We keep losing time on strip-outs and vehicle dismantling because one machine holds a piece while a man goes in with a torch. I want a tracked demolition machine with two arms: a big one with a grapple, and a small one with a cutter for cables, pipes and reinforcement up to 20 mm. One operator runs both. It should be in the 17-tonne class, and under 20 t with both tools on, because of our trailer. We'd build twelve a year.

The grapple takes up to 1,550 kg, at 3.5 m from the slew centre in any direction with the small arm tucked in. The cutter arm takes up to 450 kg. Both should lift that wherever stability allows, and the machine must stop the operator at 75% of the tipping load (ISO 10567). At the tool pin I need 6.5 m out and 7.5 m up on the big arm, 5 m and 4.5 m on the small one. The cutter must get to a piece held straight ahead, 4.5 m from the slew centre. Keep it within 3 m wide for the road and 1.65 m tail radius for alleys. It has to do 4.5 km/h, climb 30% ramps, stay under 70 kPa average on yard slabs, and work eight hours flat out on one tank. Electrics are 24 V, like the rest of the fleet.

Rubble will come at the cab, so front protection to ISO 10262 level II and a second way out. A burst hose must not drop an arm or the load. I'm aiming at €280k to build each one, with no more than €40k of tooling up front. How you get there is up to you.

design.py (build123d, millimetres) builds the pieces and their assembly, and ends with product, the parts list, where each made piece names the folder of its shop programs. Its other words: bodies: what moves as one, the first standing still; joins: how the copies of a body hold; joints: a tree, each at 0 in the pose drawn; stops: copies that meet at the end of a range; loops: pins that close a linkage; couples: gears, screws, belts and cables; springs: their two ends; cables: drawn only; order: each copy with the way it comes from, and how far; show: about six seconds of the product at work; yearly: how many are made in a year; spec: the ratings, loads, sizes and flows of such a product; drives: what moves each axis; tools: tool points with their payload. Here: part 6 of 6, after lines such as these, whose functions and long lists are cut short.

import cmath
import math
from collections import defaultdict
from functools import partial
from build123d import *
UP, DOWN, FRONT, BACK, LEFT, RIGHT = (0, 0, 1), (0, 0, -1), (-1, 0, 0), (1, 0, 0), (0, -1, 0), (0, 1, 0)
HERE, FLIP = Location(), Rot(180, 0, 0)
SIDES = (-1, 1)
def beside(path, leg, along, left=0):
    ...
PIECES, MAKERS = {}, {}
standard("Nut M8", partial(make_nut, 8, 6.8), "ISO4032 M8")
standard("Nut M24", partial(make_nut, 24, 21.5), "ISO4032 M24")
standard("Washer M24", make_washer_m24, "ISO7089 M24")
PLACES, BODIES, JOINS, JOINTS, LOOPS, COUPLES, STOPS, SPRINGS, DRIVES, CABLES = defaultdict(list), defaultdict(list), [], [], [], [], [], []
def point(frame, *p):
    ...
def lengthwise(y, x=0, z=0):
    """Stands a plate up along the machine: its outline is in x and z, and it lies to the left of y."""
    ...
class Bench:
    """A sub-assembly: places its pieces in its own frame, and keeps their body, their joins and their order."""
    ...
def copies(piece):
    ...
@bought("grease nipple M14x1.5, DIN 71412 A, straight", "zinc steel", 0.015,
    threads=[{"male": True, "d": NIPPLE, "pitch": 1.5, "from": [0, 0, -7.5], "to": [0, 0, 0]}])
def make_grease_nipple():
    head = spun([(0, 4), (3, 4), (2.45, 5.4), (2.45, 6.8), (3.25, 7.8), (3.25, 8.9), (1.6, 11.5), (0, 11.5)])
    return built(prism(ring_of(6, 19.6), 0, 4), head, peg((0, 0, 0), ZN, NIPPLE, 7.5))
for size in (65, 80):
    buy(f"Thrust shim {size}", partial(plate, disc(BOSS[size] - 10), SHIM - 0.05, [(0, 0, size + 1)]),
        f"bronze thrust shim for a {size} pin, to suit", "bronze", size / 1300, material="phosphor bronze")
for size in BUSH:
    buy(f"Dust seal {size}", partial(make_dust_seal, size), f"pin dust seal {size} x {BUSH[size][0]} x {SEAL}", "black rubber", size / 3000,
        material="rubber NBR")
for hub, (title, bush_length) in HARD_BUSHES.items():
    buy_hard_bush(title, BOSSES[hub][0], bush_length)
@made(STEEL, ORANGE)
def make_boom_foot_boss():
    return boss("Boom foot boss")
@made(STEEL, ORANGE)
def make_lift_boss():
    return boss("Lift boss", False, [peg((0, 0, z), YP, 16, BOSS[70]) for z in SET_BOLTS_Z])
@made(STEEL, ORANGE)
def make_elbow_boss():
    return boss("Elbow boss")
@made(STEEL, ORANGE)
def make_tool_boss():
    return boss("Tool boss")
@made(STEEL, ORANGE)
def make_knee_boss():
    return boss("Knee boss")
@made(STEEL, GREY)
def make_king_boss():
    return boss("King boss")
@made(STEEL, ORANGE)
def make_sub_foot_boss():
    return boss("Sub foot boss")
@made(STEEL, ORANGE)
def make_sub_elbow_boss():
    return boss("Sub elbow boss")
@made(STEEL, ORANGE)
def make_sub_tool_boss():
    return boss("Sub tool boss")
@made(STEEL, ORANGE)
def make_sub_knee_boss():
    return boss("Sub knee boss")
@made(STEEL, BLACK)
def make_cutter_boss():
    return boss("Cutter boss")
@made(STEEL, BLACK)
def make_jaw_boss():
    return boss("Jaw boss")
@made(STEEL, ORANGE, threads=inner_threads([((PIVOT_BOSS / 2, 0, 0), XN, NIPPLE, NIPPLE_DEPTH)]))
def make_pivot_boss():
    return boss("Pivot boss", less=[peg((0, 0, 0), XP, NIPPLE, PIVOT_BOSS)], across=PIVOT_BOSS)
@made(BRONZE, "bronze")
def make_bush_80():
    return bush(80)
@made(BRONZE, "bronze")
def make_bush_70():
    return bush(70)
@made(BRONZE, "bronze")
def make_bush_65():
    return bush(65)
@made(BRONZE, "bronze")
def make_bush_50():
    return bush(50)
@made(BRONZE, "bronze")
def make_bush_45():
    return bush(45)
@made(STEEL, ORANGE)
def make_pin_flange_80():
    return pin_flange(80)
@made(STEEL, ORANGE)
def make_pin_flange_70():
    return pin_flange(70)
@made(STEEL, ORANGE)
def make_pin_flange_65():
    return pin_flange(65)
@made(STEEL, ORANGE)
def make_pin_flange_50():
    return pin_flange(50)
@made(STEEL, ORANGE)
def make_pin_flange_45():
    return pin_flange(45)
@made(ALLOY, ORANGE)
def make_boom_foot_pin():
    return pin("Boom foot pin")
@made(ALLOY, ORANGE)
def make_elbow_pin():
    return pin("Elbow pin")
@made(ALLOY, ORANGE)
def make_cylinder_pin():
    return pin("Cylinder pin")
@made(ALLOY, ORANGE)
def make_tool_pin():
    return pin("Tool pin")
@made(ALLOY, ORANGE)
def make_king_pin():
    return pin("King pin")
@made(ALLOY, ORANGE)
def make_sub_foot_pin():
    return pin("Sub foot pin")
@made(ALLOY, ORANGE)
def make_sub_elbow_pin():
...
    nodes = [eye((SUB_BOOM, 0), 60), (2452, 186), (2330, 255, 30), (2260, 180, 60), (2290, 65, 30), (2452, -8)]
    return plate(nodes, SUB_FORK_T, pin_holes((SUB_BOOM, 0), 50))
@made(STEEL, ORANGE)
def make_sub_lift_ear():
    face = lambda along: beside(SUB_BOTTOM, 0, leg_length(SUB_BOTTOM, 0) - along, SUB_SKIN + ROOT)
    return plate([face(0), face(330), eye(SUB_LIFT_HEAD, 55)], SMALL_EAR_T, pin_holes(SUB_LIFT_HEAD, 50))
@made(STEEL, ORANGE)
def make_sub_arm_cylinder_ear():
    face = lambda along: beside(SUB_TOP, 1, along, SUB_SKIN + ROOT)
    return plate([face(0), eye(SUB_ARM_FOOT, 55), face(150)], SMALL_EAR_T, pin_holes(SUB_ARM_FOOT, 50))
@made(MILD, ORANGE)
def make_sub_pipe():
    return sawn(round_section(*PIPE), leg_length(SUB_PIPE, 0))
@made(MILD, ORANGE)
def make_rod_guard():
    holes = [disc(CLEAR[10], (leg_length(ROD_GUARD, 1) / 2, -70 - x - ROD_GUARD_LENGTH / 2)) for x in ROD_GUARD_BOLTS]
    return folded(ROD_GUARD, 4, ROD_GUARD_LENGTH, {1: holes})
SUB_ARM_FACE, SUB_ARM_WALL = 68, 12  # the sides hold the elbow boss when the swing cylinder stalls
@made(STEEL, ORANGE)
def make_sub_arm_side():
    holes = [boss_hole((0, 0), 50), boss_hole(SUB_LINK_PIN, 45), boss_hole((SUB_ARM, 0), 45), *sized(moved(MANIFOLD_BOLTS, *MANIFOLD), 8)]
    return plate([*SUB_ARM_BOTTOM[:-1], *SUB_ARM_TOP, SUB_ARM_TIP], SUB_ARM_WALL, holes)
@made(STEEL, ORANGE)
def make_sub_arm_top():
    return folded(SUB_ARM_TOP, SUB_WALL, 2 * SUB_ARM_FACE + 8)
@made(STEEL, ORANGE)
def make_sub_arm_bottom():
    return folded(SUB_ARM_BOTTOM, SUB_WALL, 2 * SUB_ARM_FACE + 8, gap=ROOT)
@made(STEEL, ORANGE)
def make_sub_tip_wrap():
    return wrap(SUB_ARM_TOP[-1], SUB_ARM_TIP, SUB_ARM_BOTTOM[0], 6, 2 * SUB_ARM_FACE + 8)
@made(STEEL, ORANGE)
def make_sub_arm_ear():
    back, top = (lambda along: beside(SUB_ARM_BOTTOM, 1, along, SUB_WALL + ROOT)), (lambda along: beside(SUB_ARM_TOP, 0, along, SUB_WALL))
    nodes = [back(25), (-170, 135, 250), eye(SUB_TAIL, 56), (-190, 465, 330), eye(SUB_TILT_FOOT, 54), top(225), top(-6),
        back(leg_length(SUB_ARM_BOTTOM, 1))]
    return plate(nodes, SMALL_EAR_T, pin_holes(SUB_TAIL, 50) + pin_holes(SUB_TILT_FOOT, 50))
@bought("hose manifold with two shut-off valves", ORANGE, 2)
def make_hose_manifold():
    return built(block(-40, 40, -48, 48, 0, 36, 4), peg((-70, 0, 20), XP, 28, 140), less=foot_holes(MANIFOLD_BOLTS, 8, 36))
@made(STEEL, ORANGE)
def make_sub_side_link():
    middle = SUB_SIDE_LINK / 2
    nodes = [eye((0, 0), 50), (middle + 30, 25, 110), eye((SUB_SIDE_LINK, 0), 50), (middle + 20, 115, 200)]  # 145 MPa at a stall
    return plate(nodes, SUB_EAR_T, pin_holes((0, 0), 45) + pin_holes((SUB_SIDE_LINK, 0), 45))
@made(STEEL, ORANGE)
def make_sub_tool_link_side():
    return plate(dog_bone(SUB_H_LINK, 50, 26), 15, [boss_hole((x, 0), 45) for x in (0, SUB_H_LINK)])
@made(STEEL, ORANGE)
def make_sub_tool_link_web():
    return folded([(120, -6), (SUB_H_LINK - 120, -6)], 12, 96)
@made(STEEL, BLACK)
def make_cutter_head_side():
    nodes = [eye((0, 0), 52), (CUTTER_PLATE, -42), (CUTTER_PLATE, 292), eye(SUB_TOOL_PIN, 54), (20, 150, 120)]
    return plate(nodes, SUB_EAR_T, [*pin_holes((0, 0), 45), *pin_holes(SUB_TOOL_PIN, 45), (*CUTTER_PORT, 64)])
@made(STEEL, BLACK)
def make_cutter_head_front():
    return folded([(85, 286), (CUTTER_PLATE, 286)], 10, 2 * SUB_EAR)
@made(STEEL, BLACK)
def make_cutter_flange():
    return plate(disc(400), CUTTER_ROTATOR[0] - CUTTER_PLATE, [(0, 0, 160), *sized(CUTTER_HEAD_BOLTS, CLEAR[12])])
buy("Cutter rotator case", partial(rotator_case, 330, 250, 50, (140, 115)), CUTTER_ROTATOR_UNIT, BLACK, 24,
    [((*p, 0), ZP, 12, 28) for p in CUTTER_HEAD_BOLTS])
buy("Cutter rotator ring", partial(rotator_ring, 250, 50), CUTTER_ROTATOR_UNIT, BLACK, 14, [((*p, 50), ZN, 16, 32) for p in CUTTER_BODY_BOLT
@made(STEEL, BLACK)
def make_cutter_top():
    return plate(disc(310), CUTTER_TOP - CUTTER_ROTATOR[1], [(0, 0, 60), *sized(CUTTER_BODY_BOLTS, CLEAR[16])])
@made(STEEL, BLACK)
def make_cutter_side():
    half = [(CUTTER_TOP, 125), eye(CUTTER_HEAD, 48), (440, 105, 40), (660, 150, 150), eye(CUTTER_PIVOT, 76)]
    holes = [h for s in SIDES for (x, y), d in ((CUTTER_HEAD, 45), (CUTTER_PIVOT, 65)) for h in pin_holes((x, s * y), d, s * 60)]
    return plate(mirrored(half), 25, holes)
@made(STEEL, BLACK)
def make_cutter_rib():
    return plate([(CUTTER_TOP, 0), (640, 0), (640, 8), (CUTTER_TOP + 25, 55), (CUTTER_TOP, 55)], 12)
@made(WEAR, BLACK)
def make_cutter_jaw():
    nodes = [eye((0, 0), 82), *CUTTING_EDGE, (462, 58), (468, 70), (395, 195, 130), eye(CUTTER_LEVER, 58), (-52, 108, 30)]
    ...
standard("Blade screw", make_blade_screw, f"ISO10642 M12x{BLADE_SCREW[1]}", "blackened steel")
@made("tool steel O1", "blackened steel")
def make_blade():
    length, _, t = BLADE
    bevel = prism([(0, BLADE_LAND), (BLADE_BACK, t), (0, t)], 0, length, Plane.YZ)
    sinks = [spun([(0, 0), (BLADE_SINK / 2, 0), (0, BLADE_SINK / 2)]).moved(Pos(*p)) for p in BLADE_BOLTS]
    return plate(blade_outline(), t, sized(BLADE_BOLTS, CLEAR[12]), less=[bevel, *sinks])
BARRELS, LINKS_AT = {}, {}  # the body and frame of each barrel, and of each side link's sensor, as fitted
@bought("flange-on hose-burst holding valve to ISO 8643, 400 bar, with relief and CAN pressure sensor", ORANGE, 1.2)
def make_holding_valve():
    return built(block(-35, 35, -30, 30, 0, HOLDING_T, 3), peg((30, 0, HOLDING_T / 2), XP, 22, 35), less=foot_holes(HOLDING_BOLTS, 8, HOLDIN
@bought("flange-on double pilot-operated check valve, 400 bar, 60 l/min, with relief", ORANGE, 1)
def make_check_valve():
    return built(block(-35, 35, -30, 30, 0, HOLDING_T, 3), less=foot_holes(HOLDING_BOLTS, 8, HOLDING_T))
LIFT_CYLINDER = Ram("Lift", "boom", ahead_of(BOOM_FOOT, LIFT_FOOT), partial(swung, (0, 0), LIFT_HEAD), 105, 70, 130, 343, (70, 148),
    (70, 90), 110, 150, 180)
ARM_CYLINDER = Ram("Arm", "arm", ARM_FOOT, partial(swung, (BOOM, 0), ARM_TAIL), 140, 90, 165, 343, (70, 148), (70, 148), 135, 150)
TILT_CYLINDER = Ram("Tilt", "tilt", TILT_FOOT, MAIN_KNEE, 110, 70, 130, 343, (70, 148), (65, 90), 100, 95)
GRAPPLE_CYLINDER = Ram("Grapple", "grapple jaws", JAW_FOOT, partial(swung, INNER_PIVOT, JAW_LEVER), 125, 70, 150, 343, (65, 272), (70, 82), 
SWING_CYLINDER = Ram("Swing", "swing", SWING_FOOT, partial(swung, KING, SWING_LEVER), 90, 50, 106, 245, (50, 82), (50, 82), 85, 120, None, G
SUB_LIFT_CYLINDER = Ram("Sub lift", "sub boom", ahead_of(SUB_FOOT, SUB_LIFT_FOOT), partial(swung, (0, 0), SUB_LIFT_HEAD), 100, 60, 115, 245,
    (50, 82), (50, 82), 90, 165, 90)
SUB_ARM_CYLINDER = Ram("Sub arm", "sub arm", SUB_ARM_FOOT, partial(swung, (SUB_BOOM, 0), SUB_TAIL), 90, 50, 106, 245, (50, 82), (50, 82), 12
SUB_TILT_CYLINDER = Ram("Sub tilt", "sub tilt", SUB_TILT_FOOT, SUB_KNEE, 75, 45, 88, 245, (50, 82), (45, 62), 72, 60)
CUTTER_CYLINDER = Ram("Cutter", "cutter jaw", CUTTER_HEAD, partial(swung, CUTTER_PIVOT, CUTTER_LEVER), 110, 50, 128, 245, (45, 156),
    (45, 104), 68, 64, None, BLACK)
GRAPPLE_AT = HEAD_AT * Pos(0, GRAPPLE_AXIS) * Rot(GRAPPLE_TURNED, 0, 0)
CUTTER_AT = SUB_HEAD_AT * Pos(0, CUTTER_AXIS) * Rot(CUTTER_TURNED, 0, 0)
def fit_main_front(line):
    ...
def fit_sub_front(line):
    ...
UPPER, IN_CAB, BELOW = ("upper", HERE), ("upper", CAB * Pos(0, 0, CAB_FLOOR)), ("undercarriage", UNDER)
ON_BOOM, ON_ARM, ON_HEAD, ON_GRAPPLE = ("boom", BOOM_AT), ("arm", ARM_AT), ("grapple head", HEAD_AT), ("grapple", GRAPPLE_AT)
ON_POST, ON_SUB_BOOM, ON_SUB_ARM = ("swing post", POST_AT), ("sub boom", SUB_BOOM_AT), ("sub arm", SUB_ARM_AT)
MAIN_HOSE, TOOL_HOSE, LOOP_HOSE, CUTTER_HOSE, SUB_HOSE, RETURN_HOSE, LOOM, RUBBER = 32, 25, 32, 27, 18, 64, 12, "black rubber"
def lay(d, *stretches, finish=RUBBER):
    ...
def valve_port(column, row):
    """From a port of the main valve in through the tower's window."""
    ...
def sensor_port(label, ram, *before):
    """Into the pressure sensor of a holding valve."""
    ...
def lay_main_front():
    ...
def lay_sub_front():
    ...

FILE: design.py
def lay_power():
    window = lambda u, v: [(-120 + u, 500, 1380 + v), (-120 + u, 570, 1380 + v)]
    wall = lambda y, z=1480: [(FIREWALL_X + 5, y, z), (FIREWALL_X - 170, y, z)]
    for k, s in enumerate(SIDES):
        lay(32, (UPPER, (595, 470 + 90 * k, 1400), (490, 380 + 80 * k, 1405), *wall(150 + 60 * k), (0, 165 + 50 * k, 1450),
            *window(s * 20, -30), (-150, 730 + 80 * k, 1270), (-195, 770 + 60 * k, 1230)))
        lay(TOOL_HOSE, valve_port(4 + k, 0), (UPPER, (-100, 335 + 50 * k, 1220), (-5, 300 + 45 * k, 1430), (PINION[0] - 80, 300 + 45 * k, 1455)))
        for n, side in enumerate(SIDES):
            lay(TOOL_HOSE, valve_port(2 * n + k, 0),
                (UPPER, (-190, 190 + 50 * side, 1135 + 25 * s), (25 * s - 25, 15 * side + 20, 1080),
                (15 * s, 15 * side, CENTRE_DECK + 330)))
            y = side * (36 + 14 * s)
            lay(TOOL_HOSE, (BELOW, (60, y * 0.7, 590), (400, y, 565), (570, y, 565), (820, side * 480 + 20 * s, 480),
                (980, side * 660 + 20 * s, 350), (1090, side * 760 + 15 * s, 345), (SPROCKET[0] - 120, side * 760 + 15 * s, SPROCKET[1])))
    to_tank = lambda y, z: [(-165, y - 15, z - 110), (-205, y, z - 50), (-165, y, z), (OIL_TANK[0] - 20, y, z)]
    starts = [[*to_tank(*OIL_DRAINS[0])[::-1], *window(-20, 45)[::-1], (-120, 330, 1290)],
        [(-240, MAIN_VALVE[1] - 110, 1140), (-265, 540, 1140), (-240, 380, 1150)]]
    for s, start in zip(SIDES, starts):  # the travel motors' case drain and speed shift
        lay(SUB_HOSE - 4, (UPPER, *start, (-70, 95 + 20 * s, 1160), (28 * s, 0, 1085), (28 * s, 0, CENTRE_DECK + 330)))
        for side in SIDES:
            lay(SUB_HOSE - 4, (BELOW, (60, side * (20 + 8 * s), 565), (400, side * (36 + 14 * s), 544), (570, side * (36 + 14 * s), 544),
                (820, side * 480 + 20 * s, 455), (980, side * 660 + 20 * s, 325), (1090, side * 760 + 15 * s, 320),
                (SPROCKET[0] - 115, side * 760 + 15 * s, SPROCKET[1] - 30)))
    lay(SUB_HOSE - 4, (UPPER, (PINION[0] - 80, 375, 1470), (-30, 420, 1475), *window(30, 50), *to_tank(*OIL_DRAINS[1])))  # the slew motor's case drain
    x, y = PILOT_VALVE
    lay(SUB_HOSE - 4, (UPPER, (670, 735, 1350), (500, 600, 1570), (420, 300, 1545), *wall(225, 1528), (-20, 330, 1500), *window(5, 58),
        (-230, 650, 1385), (-560, 650, 1375), (x, y - 95, 1220), (x, y - 80, 1120), (x, y - 32, 1100)))  # pilot supply
    lay(SUB_HOSE - 4, (UPPER, (x, y + 32, 1100), (x, y + 80, 1110), (x + 30, y + 120, 1125), (MAIN_VALVE[0] - 205, y + 130, 1130)))
    lay(SUB_HOSE - 4, (UPPER, (x - 30, y, 1070), (x - 80, y - 40, 1072), (x - 60, y - 115, 1078), (-610, 570, 1110), (-540, 520, 1155), (-545, 400, 1125),
        (-580, 290, 1135), (-720, 262, 1145), (-1000, 285, 1050), (SUB_VALVE[0] + 65, 290, 1030)))  # the sub valve's pilot oil
    lay(SUB_HOSE - 4, (UPPER, (x - 30, y, 1110), (x - 85, y, 1160), (x - 70, y, 1300), (-650, 700, 1430), (-540, 740, 1530), (-200, *OIL_DRAINS[2]),
        (OIL_TANK[0] - 20, *OIL_DRAINS[2])))  # the pilot valve's dump
    lay(SUB_HOSE - 4, (UPPER, (-330, MAIN_VALVE[1] - 110, 1245), (-330, 520, 1245), (-250, 330, 1215), (-60, 285, 1300), (PINION[0] - 95, PINION[1], 1330)))  # the slew brake's release
    y, suction = SUCTION
    lay(90, (UPPER, (OIL_TANK[1] + 5, y, suction), (350, y, suction), (520, 610, 1275), (595, 560, 1290)))
    lay(RETURN_HOSE, (UPPER, (-195, 730, 1300), (-155, 675, 1345), *window(-20, 10)[::-1], (-15, 130, 1465), *wall(95)[::-1], (460, -140, 1340),
        (410, -550, 1200), (410, -660, 1200)))
    x, y = tank_middle(OIL_TANK)  # from the cooler the oil leaves the engine bay at once, and reaches the filter ahead of the firewall
    lay(RETURN_HOSE, (UPPER, (410, -660, 1850), (420, -480, 1860), (430, -230, 1885), (FIREWALL_X + 3, *RETURN_WAY), (170, 150, 1935), (x, 400, 1975),
        (x, y - 100, OIL_TANK[4] + 35)))
    lay(TOOL_HOSE, (UPPER, (655, 680, 1350), (430, 560, 1530), *wall(25), (-190, 80, 1380), (-545, 130, 1200), (-720, 150, 1190),
        (-1000, 150, 1050), (SUB_VALVE[0] + 65, 150, 1030)))
    lay(TOOL_HOSE, (UPPER, (SUB_VALVE[0] + 65, 220, 1030), (-1000, 220, 1050), (-720, 220, 1200), (-540, 230, 1160), (-480, 420, 1155),
        (-470, MAIN_VALVE[1] - 110, 1155)))
    out, back = FUEL_PORTS
    lay(18, (UPPER, (FUEL_TANK[1] + 5, *out), (560, out[0], 1100), (620, out[0] - 80, 1100), (480, 500, 1090), (420, 80, 1300), (520, 0, 1450)))
    lay(18, (UPPER, (FUEL_TANK[1] + 5, *back), (560, back[0], 1555), (650, back[0] - 20, 1400), (650, 830, 1160), (505, 500, 1115), (445, 110, 1290),
        (520, 45, 1420)))  # the injectors' spill
    lay(60, (UPPER, (590, -900, 1760), (760, -930, 1840), (915, -895, 1930), (INTAKE[0], -800, INTAKE[1]), (950, -650, 1965), (940, -510, 1885), (925, -310, 1720), (925, -180, 1690)))
    lay(50, (UPPER, (905, -100, 1780), (893, -200, 1845), (875, -340, 1875), (865, -500, 1870), (865, -660, 1865)))  # charge air, turbocharger to cooler
    lay(50, (UPPER, (555, -660, 1865), (555, -520, 1858), (555, -385, 1810), (555, -280, 1712)))  # and back to the inlet manifold
    lay(70, (UPPER, (925, -30, 1690), (925, 200, 1720), (925, 440, 1820)), finish="blackened steel")
    lay(45, (UPPER, (ENGINE[0], -660, 1870), (ENGINE[0], -550, 1860), (ENGINE[0], -445, 1800)))
    lay(45, (UPPER, (ENGINE[0], -660, 1210), (ENGINE[0], -560, 1225), (ENGINE[0], -470, 1260)))


def lay_climate():
    """Coolant and refrigerant to the cab air unit, and its duct to the demister."""
    y, z = HEATER_WAY
    cross = lambda u, v: ((IN_CAB, (CAB_AIR[0] + 75, CAB_AIR[1] + 40 + u, 300 + v), (165 - u, CAB_AIR[1] + 130 + u / 2, 310 + v), (180 - u, 250, 335 + v)),
        (UPPER, (CAB_BACK - 35, y + u, z + v), (FIREWALL_X + 15, y + u, z + v)))
    for s, end in zip(SIDES, (-265, -215)):
        lay(22, *cross(6, 12 * s), (UPPER, (450, end - 10, z + 12 * s), (ENGINE[0] - 165, end, z + 12 * s)))
    lay(14, *cross(-16, -9), (UPPER, (400, y - 25, z - 12), (ENGINE[0] - 270, y - 40, z - 15)))
    lay(14, *cross(-16, 9), (UPPER, (390, y - 100, z + 15), (385, COOLER[1] + 70, z)))
    lay(14, (UPPER, (ENGINE[0] - 270, -400, DECK_Z + 345), (410, -450, z - 35), (395, COOLER[1] + 70, z - 40)))
    lay(50, (IN_CAB, (CAB_AIR[0], CAB_AIR[1] + 100, 220), (0, 230, 220), (-60, 390, 220), (-220, 445, 220), (-380, 450, 220),
        (-740, 450, 220), (-880, 445, 220), (-1000, 400, 220), (DEMISTER[0], DEMISTER[1] + 45, 220)))

def lay_wiring():
    post = lambda k, s: (BATTERIES[k][0] + 110 * s, BATTERIES[k][1] + 50, DECK_Z + 225)
    lay(LOOM, (UPPER, post(0, 1), (-920, 850, 1330), (-1060, 950, 1330), post(1, -1)))
    lay(LOOM, (UPPER, post(0, -1), (-1125, 805, 1295), (-1215, 780, 1230), (*EARTH_BOLTS[0], DECK_Z + 6)))
    lay(LOOM, (UPPER, (*EARTH_BOLTS[1], DECK_Z + 6), (420, -250, 1180), (ENGINE[0] - 165, -250, 1280)))
    lay(LOOM, (UPPER, post(1, 1), (-810, 1020, 1310), (-560, 1120, 1150), (FUSE_BOX[0] - 55, FUSE_BOX[1], 1130)), finish="red rubber")
    fused = lambda k: [(FUSE_BOX[0] + 55, FUSE_BOX[1] + 15 * k, 1130), (-165 + 35 * k, 1010, 1260), (-120, 790, 1370 + 35 * k),
        (-200, 600, 1340 + 60 * k), (-70, 475, 1405 + 30 * k)]
    lay(LOOM, (UPPER, *fused(0), (0, 100, 1500), (FIREWALL_X - 60, 20, 1500), (FIREWALL_X + 60, 10, 1500), (480, -160, 1520),
        (505, -260, 1520)), finish="red rubber")
    x, y = CABLE_HOLE
    socket = {name: (CONTROLLER[0] + side * BOARD[0] / 2, CONTROLLER[1] + along, 21) for name, (side, along) in BOARD_PLUGS.items()}

    def from_floor(u, v):
        return (IN_CAB, (x + u, y + v, 25), (x + u, y + v, -25)), (UPPER, (x + u, CAB_Y + y + 55, 980 + v), (x + u, -260, 980 + v),
            (x + u, -130, 980 + v), (x + u, -35, 1040 + v))

    def from_cab(name, u, v):
        start = socket[name]
        return (IN_CAB, start, (start[0] + 42, start[1], GLAND_Z), (225 + u, start[1] + 45, 60), (215 + u, 95, 85 + v),
            (x + 80 + u, y + v, 95)), *from_floor(u, v)

    lay(LOOM, *from_cab("supply", -9, -9), (UPPER, (-105, 170, 1250), *fused(1)[::-1]))
    lay(10, (IN_CAB, (CAB_AIR[0] + 20, CAB_AIR[1] + 100, 120), (20, -130, 130), (x, y - 70, 115)), *from_floor(0, 18),
        (UPPER, (-90, 170, 1280), *fused(0.5)[::-1]))
    lay(LOOM + 2, *from_cab("coils", 9, -9), (UPPER, (-110, -65, 1070), (-560, 100, 1170), (-720, 100, 1190), (-1060, 100, 1220),
        (SUB_VALVE[0] + 35, 95, FLOOR_Z + 240)))
    lay(8, *from_cab("machine bus", -9, 9), (UPPER, (-130, 140, 1300), (-150, 470, 1430), (-125, 600, 1425), (-170, 720, 1420), (-215, 735, 1400)))
    lay(8, (UPPER, (MAIN_VALVE[0], MAIN_VALVE[1] + 110, 1250), (MAIN_VALVE[0], 1010, 1200), (FUSE_BOX[0], FUSE_BOX[1] - 40, 1120)))
    lay(8, *from_cab("machine bus", 9, 9), (UPPER, (170, -60, 1300), (FIREWALL_X - 60, 0, 1460), (FIREWALL_X + 60, 0, 1460), (520, -50, 1470)))
    top = COVER_Z + COVER_T
    lay(6, (IN_CAB, (MONITOR[0] + 15, MONITOR[1] - 8, 80), (-750, 300, 25), (-560, 215, 25), (-90, 215, 30), (x - 30, y + 10, 70)), *from_floor(-18, 3),
        (UPPER, (170, -70, 1330), (FIREWALL_X - 60, 20, 1535), (FIREWALL_X + 60, 20, 1535), (470, -20, 1800), (800, -40, 1930), (*CAMERA_WAY, top - 50),
        (*CAMERA_WAY, top + 10), (CAMERA_WAY[0] + 60, -35, top + 20), (CAMERA[0] - 40, CAMERA[1], top + 15)))
    lay(8, (UPPER, (MAIN_VALVE[0] - 205, 760, 1250), (PILOT_VALVE[0] + 15, 720, 1250), (*PILOT_VALVE, DECK_Z + 150)))
    for name, high in (("stop loop", 35), ("cab bus", 50)):
        for u, v in CONSOLES:
            start = socket[name]
            lay(8, (IN_CAB, start, (start[0] - 42, start[1] + v / 80, GLAND_Z), (-105, start[1] + v / 8, high), (-125, v * 0.75, high + 15),
                (u + 215, v * 0.9, high + 30)))
    lay(6, (("cab door", CAB * lengthwise(-CAB_HALF - 22)), (DOOR_RELEASE[0] - 15, DOOR_RELEASE[1] - 53, 0), (-1075, 1350, -4), (-1000, 1235, -4),
        (BOLT_AT[0] - 23, BOLT_AT[1] + 95, 0)))
    lay(8, (IN_CAB, (CONSOLES[0][0] - 115, -300, 60), (-760, -280, 30), (-1060, -250, 45), (PILLAR_X + 75, -230, 300), (PILLAR_X + 21, WIPER[0] + 140, WIPER[1] - CAB_FLOOR)))
    lay(8, (IN_CAB, (CONSOLES[0][0] - 115, -325, 60), (-600, -335, 50), (LOCK_LEVER[0] + 20, LOCK_LEVER[1], 60)))
    lay(8, (IN_CAB, (CONSOLES[1][0] - 115, 325, 60), (-750, 335, 20), (MONITOR[0] + 15, MONITOR[1], 60)))
    lay(8, (IN_CAB, (CONSOLES[1][0] - 115, 290, 60), (-750, 180, 12), (PEDALS[0] + 45, 100, 30)))


def lay_sensors():
    """One CAN line from the fuse box along each front, from sensor to sensor."""
    plug = lambda at, face, s, out=0: (at[0] + 12 * s, at[1] - 18 - out, face + SENSOR_PAD_T + 14)
    lead = lambda at, face, s: [plug(at, face, s, 45), plug(at, face, s)][::-s]
    box, tower = (FUSE_BOX[0] + 55, FUSE_BOX[1] - 10, 1080), [(-180, 1010, 1180), (-130, 700, 1425), (-125, 480, 1425)]
    lay(8, (UPPER, (FUSE_BOX[0] - 55, FUSE_BOX[1] - 20, 1080), (-540, 1075, 1075), (DECK_SENSOR[0], DECK_SENSOR[1] + 18, DECK_Z + 26)))
    x, y = FUEL_SENDER
    lay(8, (UPPER, box, (-250, 1060, 1110), (-130, 930, 1220), (-100, y, 1350), (-100, y, 1500), (-100, y, 1820),
        (-100, y, FUEL_TANK[4] - 60), (-65, y, FUEL_TANK[4] + 8), (x - 25, y, FUEL_TANK[4] + 15)))
    face = BOOM_HALF + BOOM_WALL
    lay(8, (UPPER, box, *tower, (-140, 400, 1700)), (ON_BOOM, (*beside(BOOM_TOP, 0, 150, 30), 180), (*beside(BOOM_TOP, 0, 700, -140), 168),
        (1250, 830, 166), (1700, 1000, 166), (1980, 950, 168), (LAMP[0] - 12, LAMP[1] + 60, face + 14), (LAMP[0] - 12, LAMP[1] + 18, face + 14)))
    lay(8, (UPPER, box, *tower, (-420, 440, 1330), (-640, 400, 1260), (-800, 400, 1215)),
        sensor_port("right lift cylinder", LIFT_CYLINDER, (-40, -55, 70), (90, -55, 45)))
    lay(8, (ON_BOOM, (LAMP[0] + 12, LAMP[1] + 18, face + 14), (LAMP[0] + 45, LAMP[1] + 50, face + 30), (2250, 830, 172), (2500, 720, 170),
        (3800, 250, 180), (4050, 190, 200), (4380, 60, 250)), (ON_ARM, (20, -20, 310), (200, 20, 290), (300, 180, 200), *lead(ARM_SENSOR, ARM_HALF + BOOM_WALL, -1)))
    face = ARM_HALF + BOOM_WALL
    lay(8, (ON_ARM, *lead(ARM_SENSOR, face, 1), (520, 240, face + 12), (760, 170, face + 10), (1200, 80, face + 10), (1700, -10, face + 16), (2050, -30, 175),
        (2250, -70, 215)), (LINKS_AT[""], (-250, -70, 100), (-190, 50, 75), (-60, 70, 35), (-12, 18, 26)))
    beam = NOSE - BEAM[0] / 2
    trunk = UPPER, box, *tower, (-400, 330, 1290), (-640, 260, 1250), (-1100, 230, 1280), (NOSE - 30, HOSES_IN[0] + 20, HOSES_IN[1] + 38)
    y, z = SWING_HOSES[0], SWING_HOSES[1] + 20
    lay(8, trunk, (UPPER, (beam, 0, 1305), (beam - 5, y + 40, z), (beam - 105, y, z), (beam - 190, y + 70, z - 10)),
        (BARRELS["swing cylinder"], (110, 0, -100), (100, 0, -53)))
    out = UPPER, (beam, 0, 1305), (beam, HOSES_UP + 130, 1290), (beam, HOSES_UP + 38, 1355), (beam, HOSES_UP + 15, 1490)
    lay(8, trunk, out, (ON_POST, (-80, 240, 1600), (-320, 245, 1540), (-470, 220, 1400)),
        sensor_port("sub boom cylinder", SUB_LIFT_CYLINDER, (40, -90, 60)))
    face = SUB_HALF + SUB_WALL
    lay(8, trunk, out, (UPPER, (beam, HOSES_UP + 140, 1650), (beam, HOSES_UP + 70, 1830)), (ON_POST, (150, 220, 1830), (-20, 150, 1830)),
        (ON_SUB_BOOM, (380, 370, 125), (600, 330, face + 15), *lead(SUB_BOOM_SENSOR, face, -1)))
    lay(8, (ON_SUB_BOOM, *lead(SUB_BOOM_SENSOR, face, 1), (860, 370, face + 22), (1000, 450, face + 12), (1300, 590, face + 10), (1700, 395, face + 14), (2150, 190, face + 30), (2330, 110, face + SUB_FORK_T + 20),
        (2520, -20, 175)), (ON_SUB_ARM, (90, -30, 185), (280, 30, 120), *lead(SUB_ARM_SENSOR, SUB_ARM_FACE, -1)))
    face = SUB_ARM_FACE
    lay(8, (ON_SUB_ARM, *lead(SUB_ARM_SENSOR, face, 1), (560, 100, face + 10), (780, 125, face + 8), (1000, 40, 110), (1180, -45, 160)),
        (LINKS_AT["sub "], (-200, -110, 85), (-160, 20, 70), (-60, 65, 35), (-12, 18, 26)))


def build_machine():
    line = Bench("machine", HERE, "upper")
    line.steps = build_undercarriage().steps
    line.take(build_upper(), UP, 400)
    for x, y in OUTER_RACE_BOLTS:  # in over the tracks, under the ring's edge, and up
        line.bolt(16, 85, [(x, y, RING_Z + 15)], DOWN, reach=87, then=[(x / 10, y / 10, 0), (0, 0, 55), (4 * x, 4 * y, 0)])
    lock = Bench("swivel lock", HERE, "upper")
    arm = lock.put("Swivel lock", Pos(0, 0, CENTRE_DECK + SPINDLE_TOP))
    lock.step([lock.copy("Torque bush", Pos(*p, FLOOR_Z), press=arm) for p in LOCK_BOLTS], UP, 30)
    line.take(lock, UP, 100)
    line.bolt(10, 25, on(CENTRE_DECK + SPINDLE_TOP + 10, SPINDLE_BOLTS))
    line.bolt(12, 45, on(FLOOR_Z + 30, LOCK_BOLTS))
    close_covers(line)
    fit_main_front(line)
    fit_steps(line)
    fit_cab(line)
    fit_sub_front(line)
    for group in (lay_power, lay_climate, lay_main_front, lay_sub_front, lay_wiring, lay_sensors):
        group()
    return line.steps


ORDER = []
if __name__ == "__main__":
    ORDER = build_machine()
    assembly = Compound(children=[
        *copies("Centre bottom"),  # Centre bottom
        *copies("Lower drum"),  # Lower drum
        *copies("Centre wall"),  # Centre wall
        *copies("Knee wall"),  # Knee wall
        *copies("Side frame"),  # Side frame
        *copies("Spring bulkhead"),  # Spring bulkhead
        *copies("Side frame end"),  # Side frame end
        *copies("Roller bar"),  # Roller bar
        *copies("Idler guard"),  # Idler guard
        *copies("Yoke guide"),  # Yoke guide
        *copies("Carrier cradle"),  # Carrier cradle
        *copies("Fork bridge"),  # Fork bridge
        *copies("Motor plate"),  # Motor plate
        *copies("Motor gusset"),  # Motor gusset
        *copies("Motor guard"),  # Motor guard
        *copies("Track step"),  # Track step
        *copies("Centre top"),  # Centre top
        *copies("Ring drum"),  # Ring drum
        *copies("Ring seat"),  # Ring seat
        *copies("Roller"),  # Roller
        *copies("Bush 45"),  # Bush 45
        *copies("Roller shaft"),  # Roller shaft
        *copies("Seal ring 45"),  # Seal ring 45
        *copies("Seal seat 45"),  # Seal seat 45
        *copies("Roller collar"),  # Roller collar
        *copies("Oil plug"),  # Oil plug
        *copies("Bolt M16x50"),  # Bolt M16x50
        *copies("Idler"),  # Idler
        *copies("Idler bush"),  # Idler bush
        *copies("Seal ring 65"),  # Seal ring 65
        *copies("Seal seat 65"),  # Seal seat 65
        *copies("Idler yoke"),  # Idler yoke
        *copies("Idler shaft"),  # Idler shaft
        *copies("Track adjuster"),  # Track adjuster
        *copies("Recoil spring"),  # Recoil spring
        *copies("Spring seat"),  # Spring seat
        *copies("Nut M24"),  # Nut M24
        *copies("Travel motor case"),  # Travel motor case
        *copies("Travel motor rotor"),  # Travel motor rotor
        *copies("Travel hub"),  # Travel hub
        *copies("Motor cover"),  # Motor cover
        *copies("Bolt M10x20"),  # Bolt M10x20
        *copies("Sprocket"),  # Sprocket
        *copies("Bolt M16x65"),  # Bolt M16x65
        *copies("Track chain"),  # Track chain
        *copies("Shoe"),  # Shoe
        *copies("Swivel body"),  # Swivel body
        *copies("Swivel spindle"),  # Swivel spindle
        *copies("Inner race"),  # Inner race
        *copies("Outer race"),  # Outer race
        *copies("Bolt M16x85"),  # Bolt M16x85
        *copies("Base plate"),  # Base plate
        *copies("Turntable"),  # Turntable
        *copies("Tower"),  # Tower
        *copies("Tower web"),  # Tower web
        *copies("Web cap"),  # Web cap
        *copies("Lift ear"),  # Lift ear
        *copies("Left outrigger"),  # Left outrigger
        *copies("Right outrigger"),  # Right outrigger
        *copies("Left rail"),  # Left rail
        *copies("Right rail"),  # Right rail
        *copies("Corner skirt"),  # Corner skirt
        *copies("Cab bearer"),  # Cab bearer
        *copies("Deck"),  # Deck
        *copies("Step ledge"),  # Step ledge
        *copies("Front beam"),  # Front beam
        *copies("Beam end"),  # Beam end
        *copies("King lug"),  # King lug
        *copies("King diaphragm"),  # King diaphragm
        *copies("King boss"),  # King boss
        *copies("Swing pad"),  # Swing pad
        *copies("Swing ear"),  # Swing ear
        *copies("Firewall"),  # Firewall
        *copies("Firewall cap"),  # Firewall cap
        *copies("Hinge post"),  # Hinge post
        *copies("Bush 80"),  # Bush 80
        *copies("Dust seal 80"),  # Dust seal 80
        *copies("Slew drive case"),  # Slew drive case
        *copies("Slew motor rotor"),  # Slew motor rotor
        *copies("Slew pinion"),  # Slew pinion
        *copies("Sensor pad"),  # Sensor pad
        *copies("Angle sensor"),  # Angle sensor
        *copies("Bolt M8x16"),  # Bolt M8x16
        *copies("Hatch plug"),  # Hatch plug
        *copies("Cable bush"),  # Cable bush
        *copies("Sub valve"),  # Sub valve
        *copies("Bolt M12x35"),  # Bolt M12x35
        *copies("Main valve"),  # Main valve
        *copies("Engine"),  # Engine
        *copies("Pump set"),  # Pump set
        *copies("Bolt M10x35"),  # Bolt M10x35
        *copies("Cooler pack"),  # Cooler pack
        *copies("Cooler baffle"),  # Cooler baffle
        *copies("Air cleaner"),  # Air cleaner
        *copies("Muffler"),  # Muffler
        *copies("Fuse box"),  # Fuse box
        *copies("Pilot valve"),  # Pilot valve
        *copies("Battery"),  # Battery
        *copies("Pump partition"),  # Pump partition
        *copies("Partition wall"),  # Partition wall
        *copies("Oil tank floor"),  # Oil tank floor
        *copies("Oil tank shell"),  # Oil tank shell
        *copies("Oil tank end"),  # Oil tank end
        *copies("Return filter"),  # Return filter
        *copies("Suction tail"),  # Suction tail
        *copies("Drain plug"),  # Drain plug
        *copies("Tank cover"),  # Tank cover
        *copies("Level gauge"),  # Level gauge
        *copies("Drain tail"),  # Drain tail
        *copies("Bolt M12x20"),  # Bolt M12x20
        *copies("Fuel tank floor"),  # Fuel tank floor
        *copies("Fuel tank shell"),  # Fuel tank shell
        *copies("Fuel tank end"),  # Fuel tank end
        *copies("Filler cap"),  # Filler cap
        *copies("Fuel sender"),  # Fuel sender
        *copies("Swivel lock"),  # Swivel lock
        *copies("Torque bush"),  # Torque bush
        *copies("Bolt M10x25"),  # Bolt M10x25
        *copies("Bolt M12x45"),  # Bolt M12x45
        *copies("Radiator door"),  # Radiator door
        *copies("Door latch"),  # Door latch
        *copies("Latch bolt"),  # Latch bolt
        *copies("Bolt M6x12"),  # Bolt M6x12
        *copies("Frame leaf"),  # Frame leaf
        *copies("Door leaf"),  # Door leaf
        *copies("Latch keeper"),  # Latch keeper
        *copies("Pump door"),  # Pump door
        *copies("Foot slab"),  # Foot slab
        *copies("Counterweight slab"),  # Counterweight slab
        *copies("Counterweight shell"),  # Counterweight shell
        *copies("Tie rod"),  # Tie rod
        *copies("Washer M24"),  # Washer M24
        *copies("Engine cover"),  # Engine cover
        *copies("Hood keeper"),  # Hood keeper
        *copies("Hood seal"),  # Hood seal
        *copies("Bolt M8x20"),  # Bolt M8x20
        *copies("Service hatch"),  # Service hatch
        *copies("Camera"),  # Camera
        *copies("Reflector"),  # Reflector
        *copies("Centre cover"),  # Centre cover
        *copies("Hood frame"),  # Hood frame
        *copies("Engine hood"),  # Engine hood
        *copies("Lid rib"),  # Lid rib
        *copies("Hood hinge base"),  # Hood hinge base
        *copies("Hood hinge leaf"),  # Hood hinge leaf
        *copies("Bow handle"),  # Bow handle
        *copies("Boom foot side"),  # Boom foot side
        *copies("Boom side"),  # Boom side
        *copies("Boom tip side"),  # Boom tip side
        *copies("Boom baffle"),  # Boom baffle
        *copies("Boom foot boss"),  # Boom foot boss
        *copies("Lift boss"),  # Lift boss
        *copies("Boom top"),  # Boom top
        *copies("Ear baffle"),  # Ear baffle
        *copies("Boom bottom"),  # Boom bottom
        *copies("Boom end"),  # Boom end
        *copies("Boom foot wrap"),  # Boom foot wrap
        *copies("Boom foot doubler"),  # Boom foot doubler
        *copies("Boom fork"),  # Boom fork
        *copies("Lift doubler"),  # Lift doubler
        *copies("Arm cylinder ear"),  # Arm cylinder ear
        *copies("Twin pad"),  # Twin pad
        *copies("Wide pad"),  # Wide pad
        *copies("Boom pipe"),  # Boom pipe
        *copies("Twin clamp"),  # Twin clamp
        *copies("Painted bolt M10x50"),  # Painted bolt M10x50
        *copies("Wide clamp"),  # Wide clamp
        *copies("Work lamp"),  # Work lamp
        *copies("Boom foot pin"),  # Boom foot pin
        *copies("Pin flange 80"),  # Pin flange 80
        *copies("Grease nipple"),  # Grease nipple
        *copies("Painted bolt M12x30"),  # Painted bolt M12x30
        *copies("Lift barrel"),  # Lift barrel
        *copies("Lift rod"),  # Lift rod
        *copies("Lift eye"),  # Lift eye
        *copies("Holding valve"),  # Holding valve
        *copies("Painted bolt M8x45"),  # Painted bolt M8x45
        *copies("Cylinder pin"),  # Cylinder pin
        *copies("Pin flange 70"),  # Pin flange 70
        *copies("Lift pin"),  # Lift pin
        *copies("Painted bolt M16x35"),  # Painted bolt M16x35
        *copies("Pin cap 70"),  # Pin cap 70
        *copies("Arm side"),  # Arm side
        *copies("Arm baffle"),  # Arm baffle
        *copies("Elbow boss"),  # Elbow boss
        *copies("Tool boss"),  # Tool boss
        *copies("Arm top"),  # Arm top
        *copies("Arm bottom"),  # Arm bottom
        *copies("Tail ear"),  # Tail ear
        *copies("Tail cover"),  # Tail cover
        *copies("Tilt ear"),  # Tilt ear
        *copies("Tilt ear cover"),  # Tilt ear cover
        *copies("Arm tip wrap"),  # Arm tip wrap
        *copies("Bush 70"),  # Bush 70
        *copies("Dust seal 70"),  # Dust seal 70
        *copies("Bush 65"),  # Bush 65
        *copies("Dust seal 65"),  # Dust seal 65
        *copies("Arm pipe"),  # Arm pipe
        *copies("Stop valve"),  # Stop valve
        *copies("Elbow pin"),  # Elbow pin
        *copies("Arm barrel"),  # Arm barrel
        *copies("Arm rod"),  # Arm rod
        *copies("Arm eye"),  # Arm eye
        *copies("Grapple flange"),  # Grapple flange
        *copies("Grapple head side"),  # Grapple head side
        *copies("Grapple head front"),  # Grapple head front
        *copies("Grapple head back"),  # Grapple head back
        *copies("Grapple head rib"),  # Grapple head rib
        *copies("Grapple rotator case"),  # Grapple rotator case
        *copies("Grapple rotator ring"),  # Grapple rotator ring
        *copies("Painted bolt M16x55"),  # Painted bolt M16x55
        *copies("Grapple top"),  # Grapple top
        *copies("Grapple side"),  # Grapple side
        *copies("Grapple guard"),  # Grapple guard
        *copies("Grapple rib"),  # Grapple rib
        *copies("Painted bolt M20x55"),  # Painted bolt M20x55
        *copies("Pivot boss"),  # Pivot boss
        *copies("Short root bar"),  # Short root bar
        *copies("Short tine bar"),  # Short tine bar
        *copies("Inner jaw lever"),  # Inner jaw lever
        *copies("Tine"),  # Tine
        *copies("Pivot bush"),  # Pivot bush
        *copies("Timing link"),  # Timing link
        *copies("Timing bush"),  # Timing bush
        *copies("Grapple pin"),  # Grapple pin
        *copies("Long root bar"),  # Long root bar
        *copies("Long tine bar"),  # Long tine bar
        *copies("Outer jaw lever"),  # Outer jaw lever
        *copies("Grapple barrel"),  # Grapple barrel
        *copies("Grapple rod"),  # Grapple rod
        *copies("Grapple eye"),  # Grapple eye
        *copies("Check valve"),  # Check valve
        *copies("Tool pin"),  # Tool pin
        *copies("Pin flange 65"),  # Pin flange 65
        *copies("Pivot pin"),  # Pivot pin
        *copies("Tool link web"),  # Tool link web
        *copies("Tool link side"),  # Tool link side
        *copies("Knee boss"),  # Knee boss
        *copies("Side link"),  # Side link
        *copies("Link pin"),  # Link pin
        *copies("Pin cap 65"),  # Pin cap 65
        *copies("Tilt barrel"),  # Tilt barrel
        *copies("Tilt rod"),  # Tilt rod
        *copies("Tilt eye"),  # Tilt eye
        *copies("Step wall"),  # Step wall
        *copies("Step tab"),  # Step tab
        *copies("Low step"),  # Low step
        *copies("High step"),  # High step
        *copies("Step side"),  # Step side
        *copies("Handrail"),  # Handrail
        *copies("Tread plate"),  # Tread plate
        *copies("Mirror"),  # Mirror
        *copies("Cab mount"),  # Cab mount
        *copies("Cab floor"),  # Cab floor
        *copies("Controller base"),  # Controller base
        *copies("Case grommet"),  # Case grommet
        *copies("Standoff"),  # Standoff
        *copies("Valve driver board"),  # Valve driver board
        *copies("Board screw"),  # Board screw
        *copies("Case gasket"),  # Case gasket
        *copies("Controller cover"),  # Controller cover
        *copies("Lamp window"),  # Lamp window
        *copies("Bolt M6x65"),  # Bolt M6x65
        *copies("Cab air unit"),  # Cab air unit
        *copies("Seat"),  # Seat
        *copies("Travel pedals"),  # Travel pedals
        *copies("Monitor"),  # Monitor
        *copies("Lock lever"),  # Lock lever
        *copies("Demister"),  # Demister
        *copies("Console"),  # Console
        *copies("Stop button"),  # Stop button
        *copies("Cab sill"),  # Cab sill
        *copies("Cab post"),  # Cab post
        *copies("Cab hoop"),  # Cab hoop
        *copies("Cab cross bar"),  # Cab cross bar
        *copies("Wiper motor"),  # Wiper motor
        *copies("Cab left wall"),  # Cab left wall
        *copies("Cab right wall"),  # Cab right wall
        *copies("Cab roof"),  # Cab roof
        *copies("Hatch keeper"),  # Hatch keeper
        *copies("Lower door rail"),  # Lower door rail
        *copies("Upper door rail"),  # Upper door rail
        *copies("Guard post"),  # Guard post
        *copies("Long guard post"),  # Long guard post
        *copies("Door catch"),  # Door catch
        *copies("Door seal"),  # Door seal
        *copies("Cab door"),  # Cab door
        *copies("Door handle"),  # Door handle
        *copies("Roller plate"),  # Roller plate
        *copies("Door roller"),  # Door roller
        *copies("Door stop"),  # Door stop
        *copies("Door release"),  # Door release
        *copies("Cab latch"),  # Cab latch
        *copies("Drop bolt"),  # Drop bolt
        *copies("Rebound pad"),  # Rebound pad
        *copies("Quarter glass"),  # Quarter glass
        *copies("Right glass"),  # Right glass
        *copies("Rear glass"),  # Rear glass
        *copies("Pillar trim"),  # Pillar trim
        *copies("Door glass"),  # Door glass
        *copies("Knee glass"),  # Knee glass
        *copies("Hatch seal"),  # Hatch seal
        *copies("Hatch frame"),  # Hatch frame
        *copies("Roof hatch"),  # Roof hatch
        *copies("Hatch hinge base"),  # Hatch hinge base
        *copies("Hatch hinge leaf"),  # Hatch hinge leaf
        *copies("Aerial"),  # Aerial
        *copies("Nut M8"),  # Nut M8
        *copies("Bolt M24x110"),  # Bolt M24x110
        *copies("Windscreen"),  # Windscreen
        *copies("Wiper grommet"),  # Wiper grommet
        *copies("Wiper arm"),  # Wiper arm
        *copies("Lower guard"),  # Lower guard
        *copies("Guard slat"),  # Guard slat
        *copies("Upper guard"),  # Upper guard
        *copies("Thrust shim 80"),  # Thrust shim 80
        *copies("Post web"),  # Post web
        *copies("Post ear"),  # Post ear
        *copies("Post cylinder ear"),  # Post cylinder ear
        *copies("Post rib"),  # Post rib
        *copies("Outer cheek"),  # Outer cheek
        *copies("Post ledge"),  # Post ledge
        *copies("Inner cheek"),  # Inner cheek
        *copies("Swing lever"),  # Swing lever
        *copies("King pin"),  # King pin
        *copies("Swing barrel"),  # Swing barrel
        *copies("Swing rod"),  # Swing rod
        *copies("Swing eye"),  # Swing eye
        *copies("Short pin"),  # Short pin
        *copies("Pin flange 50"),  # Pin flange 50
        *copies("Painted bolt M10x25"),  # Painted bolt M10x25
        *copies("Sub foot side"),  # Sub foot side
        *copies("Sub boom side"),  # Sub boom side
        *copies("Sub boom baffle"),  # Sub boom baffle
        *copies("Sub boom rib"),  # Sub boom rib
        *copies("Sub foot boss"),  # Sub foot boss
        *copies("Sub boom top"),  # Sub boom top
        *copies("Sub boom bottom"),  # Sub boom bottom
        *copies("Sub boom end"),  # Sub boom end
        *copies("Sub foot wrap"),  # Sub foot wrap
        *copies("Sub foot doubler"),  # Sub foot doubler
        *copies("Sub foot disc"),  # Sub foot disc
        *copies("Sub boom fork"),  # Sub boom fork
        *copies("Sub lift ear"),  # Sub lift ear
        *copies("Sub arm cylinder ear"),  # Sub arm cylinder ear
        *copies("Sub pipe"),  # Sub pipe
        *copies("Sub foot pin"),  # Sub foot pin
        *copies("Sub lift barrel"),  # Sub lift barrel
        *copies("Sub lift rod"),  # Sub lift rod
        *copies("Sub lift eye"),  # Sub lift eye
        *copies("Rod guard"),  # Rod guard
        *copies("Sub arm side"),  # Sub arm side
        *copies("Sub elbow boss"),  # Sub elbow boss
        *copies("Sub tool boss"),  # Sub tool boss
        *copies("Sub arm top"),  # Sub arm top
        *copies("Sub arm bottom"),  # Sub arm bottom
        *copies("Sub arm ear"),  # Sub arm ear
        *copies("Sub tip wrap"),  # Sub tip wrap
        *copies("Bush 50"),  # Bush 50
        *copies("Dust seal 50"),  # Dust seal 50
        *copies("Dust seal 45"),  # Dust seal 45
        *copies("Hose manifold"),  # Hose manifold
        *copies("Sub elbow pin"),  # Sub elbow pin
        *copies("Sub arm barrel"),  # Sub arm barrel
        *copies("Sub arm rod"),  # Sub arm rod
        *copies("Sub arm eye"),  # Sub arm eye
        *copies("Cutter flange"),  # Cutter flange
        *copies("Cutter head side"),  # Cutter head side
        *copies("Cutter head front"),  # Cutter head front
        *copies("Cutter rotator case"),  # Cutter rotator case
        *copies("Cutter rotator ring"),  # Cutter rotator ring
        *copies("Cutter top"),  # Cutter top
        *copies("Cutter side"),  # Cutter side
        *copies("Cutter rib"),  # Cutter rib
        *copies("Cutter jaw"),  # Cutter jaw
        *copies("Jaw boss"),  # Jaw boss
        *copies("Cutter boss"),  # Cutter boss
        *copies("Jaw bush"),  # Jaw bush
        *copies("Blade"),  # Blade
        *copies("Blade screw"),  # Blade screw
        *copies("Thrust shim 65"),  # Thrust shim 65
        *copies("Jaw pin"),  # Jaw pin
        *copies("Black pin flange 65"),  # Black pin flange 65
        *copies("Black pin cap 65"),  # Black pin cap 65
        *copies("Cutter barrel"),  # Cutter barrel
        *copies("Cutter rod"),  # Cutter rod
        *copies("Cutter eye"),  # Cutter eye
        *copies("Cutter pin"),  # Cutter pin
        *copies("Black pin flange 45"),  # Black pin flange 45
        *copies("Sub tool pin"),  # Sub tool pin
        *copies("Pin flange 45"),  # Pin flange 45
        *copies("Sub tool link web"),  # Sub tool link web
        *copies("Sub tool link side"),  # Sub tool link side
        *copies("Sub knee boss"),  # Sub knee boss
        *copies("Sub side link"),  # Sub side link
        *copies("Sub link pin"),  # Sub link pin
        *copies("Pin cap 45"),  # Pin cap 45
        *copies("Sub tilt barrel"),  # Sub tilt barrel
        *copies("Sub tilt rod"),  # Sub tilt rod
        *copies("Sub tilt eye"),  # Sub tilt eye
    ])

product = {
    "name": "Double-arm demolition machine",
    "yearly": 12,

    "pieces": {name: piece for name, piece in PIECES.items() if name in PLACES},
    "bodies": BODIES,
    "joins": JOINS,
    "joints": JOINTS,
    "loops": LOOPS,
    "couples": COUPLES,
    "stops": STOPS,
    "springs": SPRINGS,
    "drives": DRIVES,
    # Oil: the piston pumps (2 x 110 l/min, 343 bar) feed the main valve, and it the lift, arm, tilt and grapple cylinders, the grapple's
    #   rotator, the slew motor and, through the swivel, the travel motors. A gear pump (80 l/min, 245 bar) feeds the sub valve, and it the
    #   swing, sub boom, sub arm and sub tilt cylinders, both cutter cylinders from one spool, and the cutter's rotator. Another (40 bar) gives
    #   the pilot oil of both valves, through the pilot valve, which dumps both lines to the tank without current. Up to 520 l/min return
    #   by a 50 mm bore (4.4 m/s) through cooler and filter; the motors' cases drain straight to the tank. Slew and travel brakes are
    #   spring-set: the main valve's release line lifts the first, and the drive pressure the others.
    # Engine air: from the cleaner to the turbocharger, and through the charge cooler to the inlet manifold.
    # Fuel: one hose to the engine, and one for its spill. Cab air: two coolant hoses, and compressor, condenser and evaporator in a ring.
    # 24 V rail: two 12 V 65 Ah batteries, earthed to the deck like the engine, and a 50 A alternator; through the isolator to the starter
    #   and engine (300 A fuse), and by an 80 A fuse to the work lamp (1.3 A, CAN relay, 5 A fuse), the sensors and the fuel sender (0.5 A, 5 A fuse),
    #   the cab air unit (8 A, 15 A fuse) and the valve driver board (J1, 10 A fuse). The engine drives its own fan.
    # Stops (J3): two channels, one in the plus lead of relay K1 and one in the minus lead of K2, so that a short between them blows F2.
    #   Each button opens both. K2 feeds the run rail: the engine's run input, the pilot valve (0.8 A, through the lock lever's second
    #   pole) and K1's contact. The lock lever's first pole lies in K1's channel. The processor reads both contacts, and lets K1 pull in
    #   only after both were seen open, the joysticks are centred and the reset key is pressed.
    # Valve rail, 24 V 6 A, behind K2 and K1: without it all spools centre and the brakes set. It feeds the main valve's pilot heads
    #   (J5, 1.5 A) and, through a shunt, the sub valve's twelve coils (J2, a MOSFET each, 0.75 A, six at a time); a current that was not
    #   asked for drops K1.
    # 5 V rail: the 60 V step-down converter U1, 0.1 A, for the processor and the CAN transceiver. CAN and fused 24 V go to consoles, pedals,
    #   wiper, monitor and its camera (J4), and CAN to the main valve, the engine, the fuse box and from there to the sensors (J5).
    # Limiter: the angle sensors of deck, booms, arms and side links, the swing cylinder's stroke sensor and the pressure sensors of both
    #   booms give the processor pose and tipping moment. At 65% of the side tipping moment the monitor warns; at 75% (ISO 10567) it blocks
    #   every move that adds to it. It also slows each axis before its end, and stops a tool 300 short of the cab and of the other arm's links.
    "cables": CABLES,
    "order": ORDER,
    "tools": [
        {"on": "Grapple top-1", "at": point(GRAPPLE_AT, 1700, 0, 0), "payload_kg": 1550},
        {"on": "Cutter top-1", "at": point(CUTTER_AT, 1050, 0, 0), "payload_kg": 450},
    ],
    "show": [
        {"move": {"slew": -20, "boom": -8, "arm": 24, "tilt": -28, "grapple rotation": 90, "sub boom": 12}, "seconds": 1.3},
        {"move": {"grapple jaws": 42}, "seconds": 0.7},
        {"move": {"boom": 0, "swing": -36, "sub boom": 4, "sub arm": 34, "sub tilt": 32, "cutter rotation": -55}, "seconds": 1.3},
        {"move": {"cutter jaw A": -34, "cutter jaw B": -34}, "seconds": 0.7},
        {"move": {"slew": 45, "boom": 18, "arm": 10, "tilt": -12, "swing": -5, "sub arm": 0, "sub tilt": 0}, "seconds": 1.5},
        {"move": {"grapple jaws": 0, "cutter jaw A": 0, "cutter jaw B": 0}, "seconds": 0.7},
    ],
    "spec": {"grams": 17_300_000, "volts": 24, "flows": [
        {"of": "diesel", "bar": 0.1, "in": [sum(FUEL_TANK[:2]) / 2, sum(FUEL_TANK[2:4]) / 2, FUEL_TANK[4] - 2],
            "out": [FUEL_TANK[1] + 30, *FUEL_PORTS[0]], "bore": 8},
        {"of": "oil", "bar": 0.5, "in": [sum(OIL_TANK[:2]) / 2, SUCTION[0], OIL_TANK[4] - 440], "out": [OIL_TANK[1] + 30, *SUCTION], "bore": 60},
    ]},
}
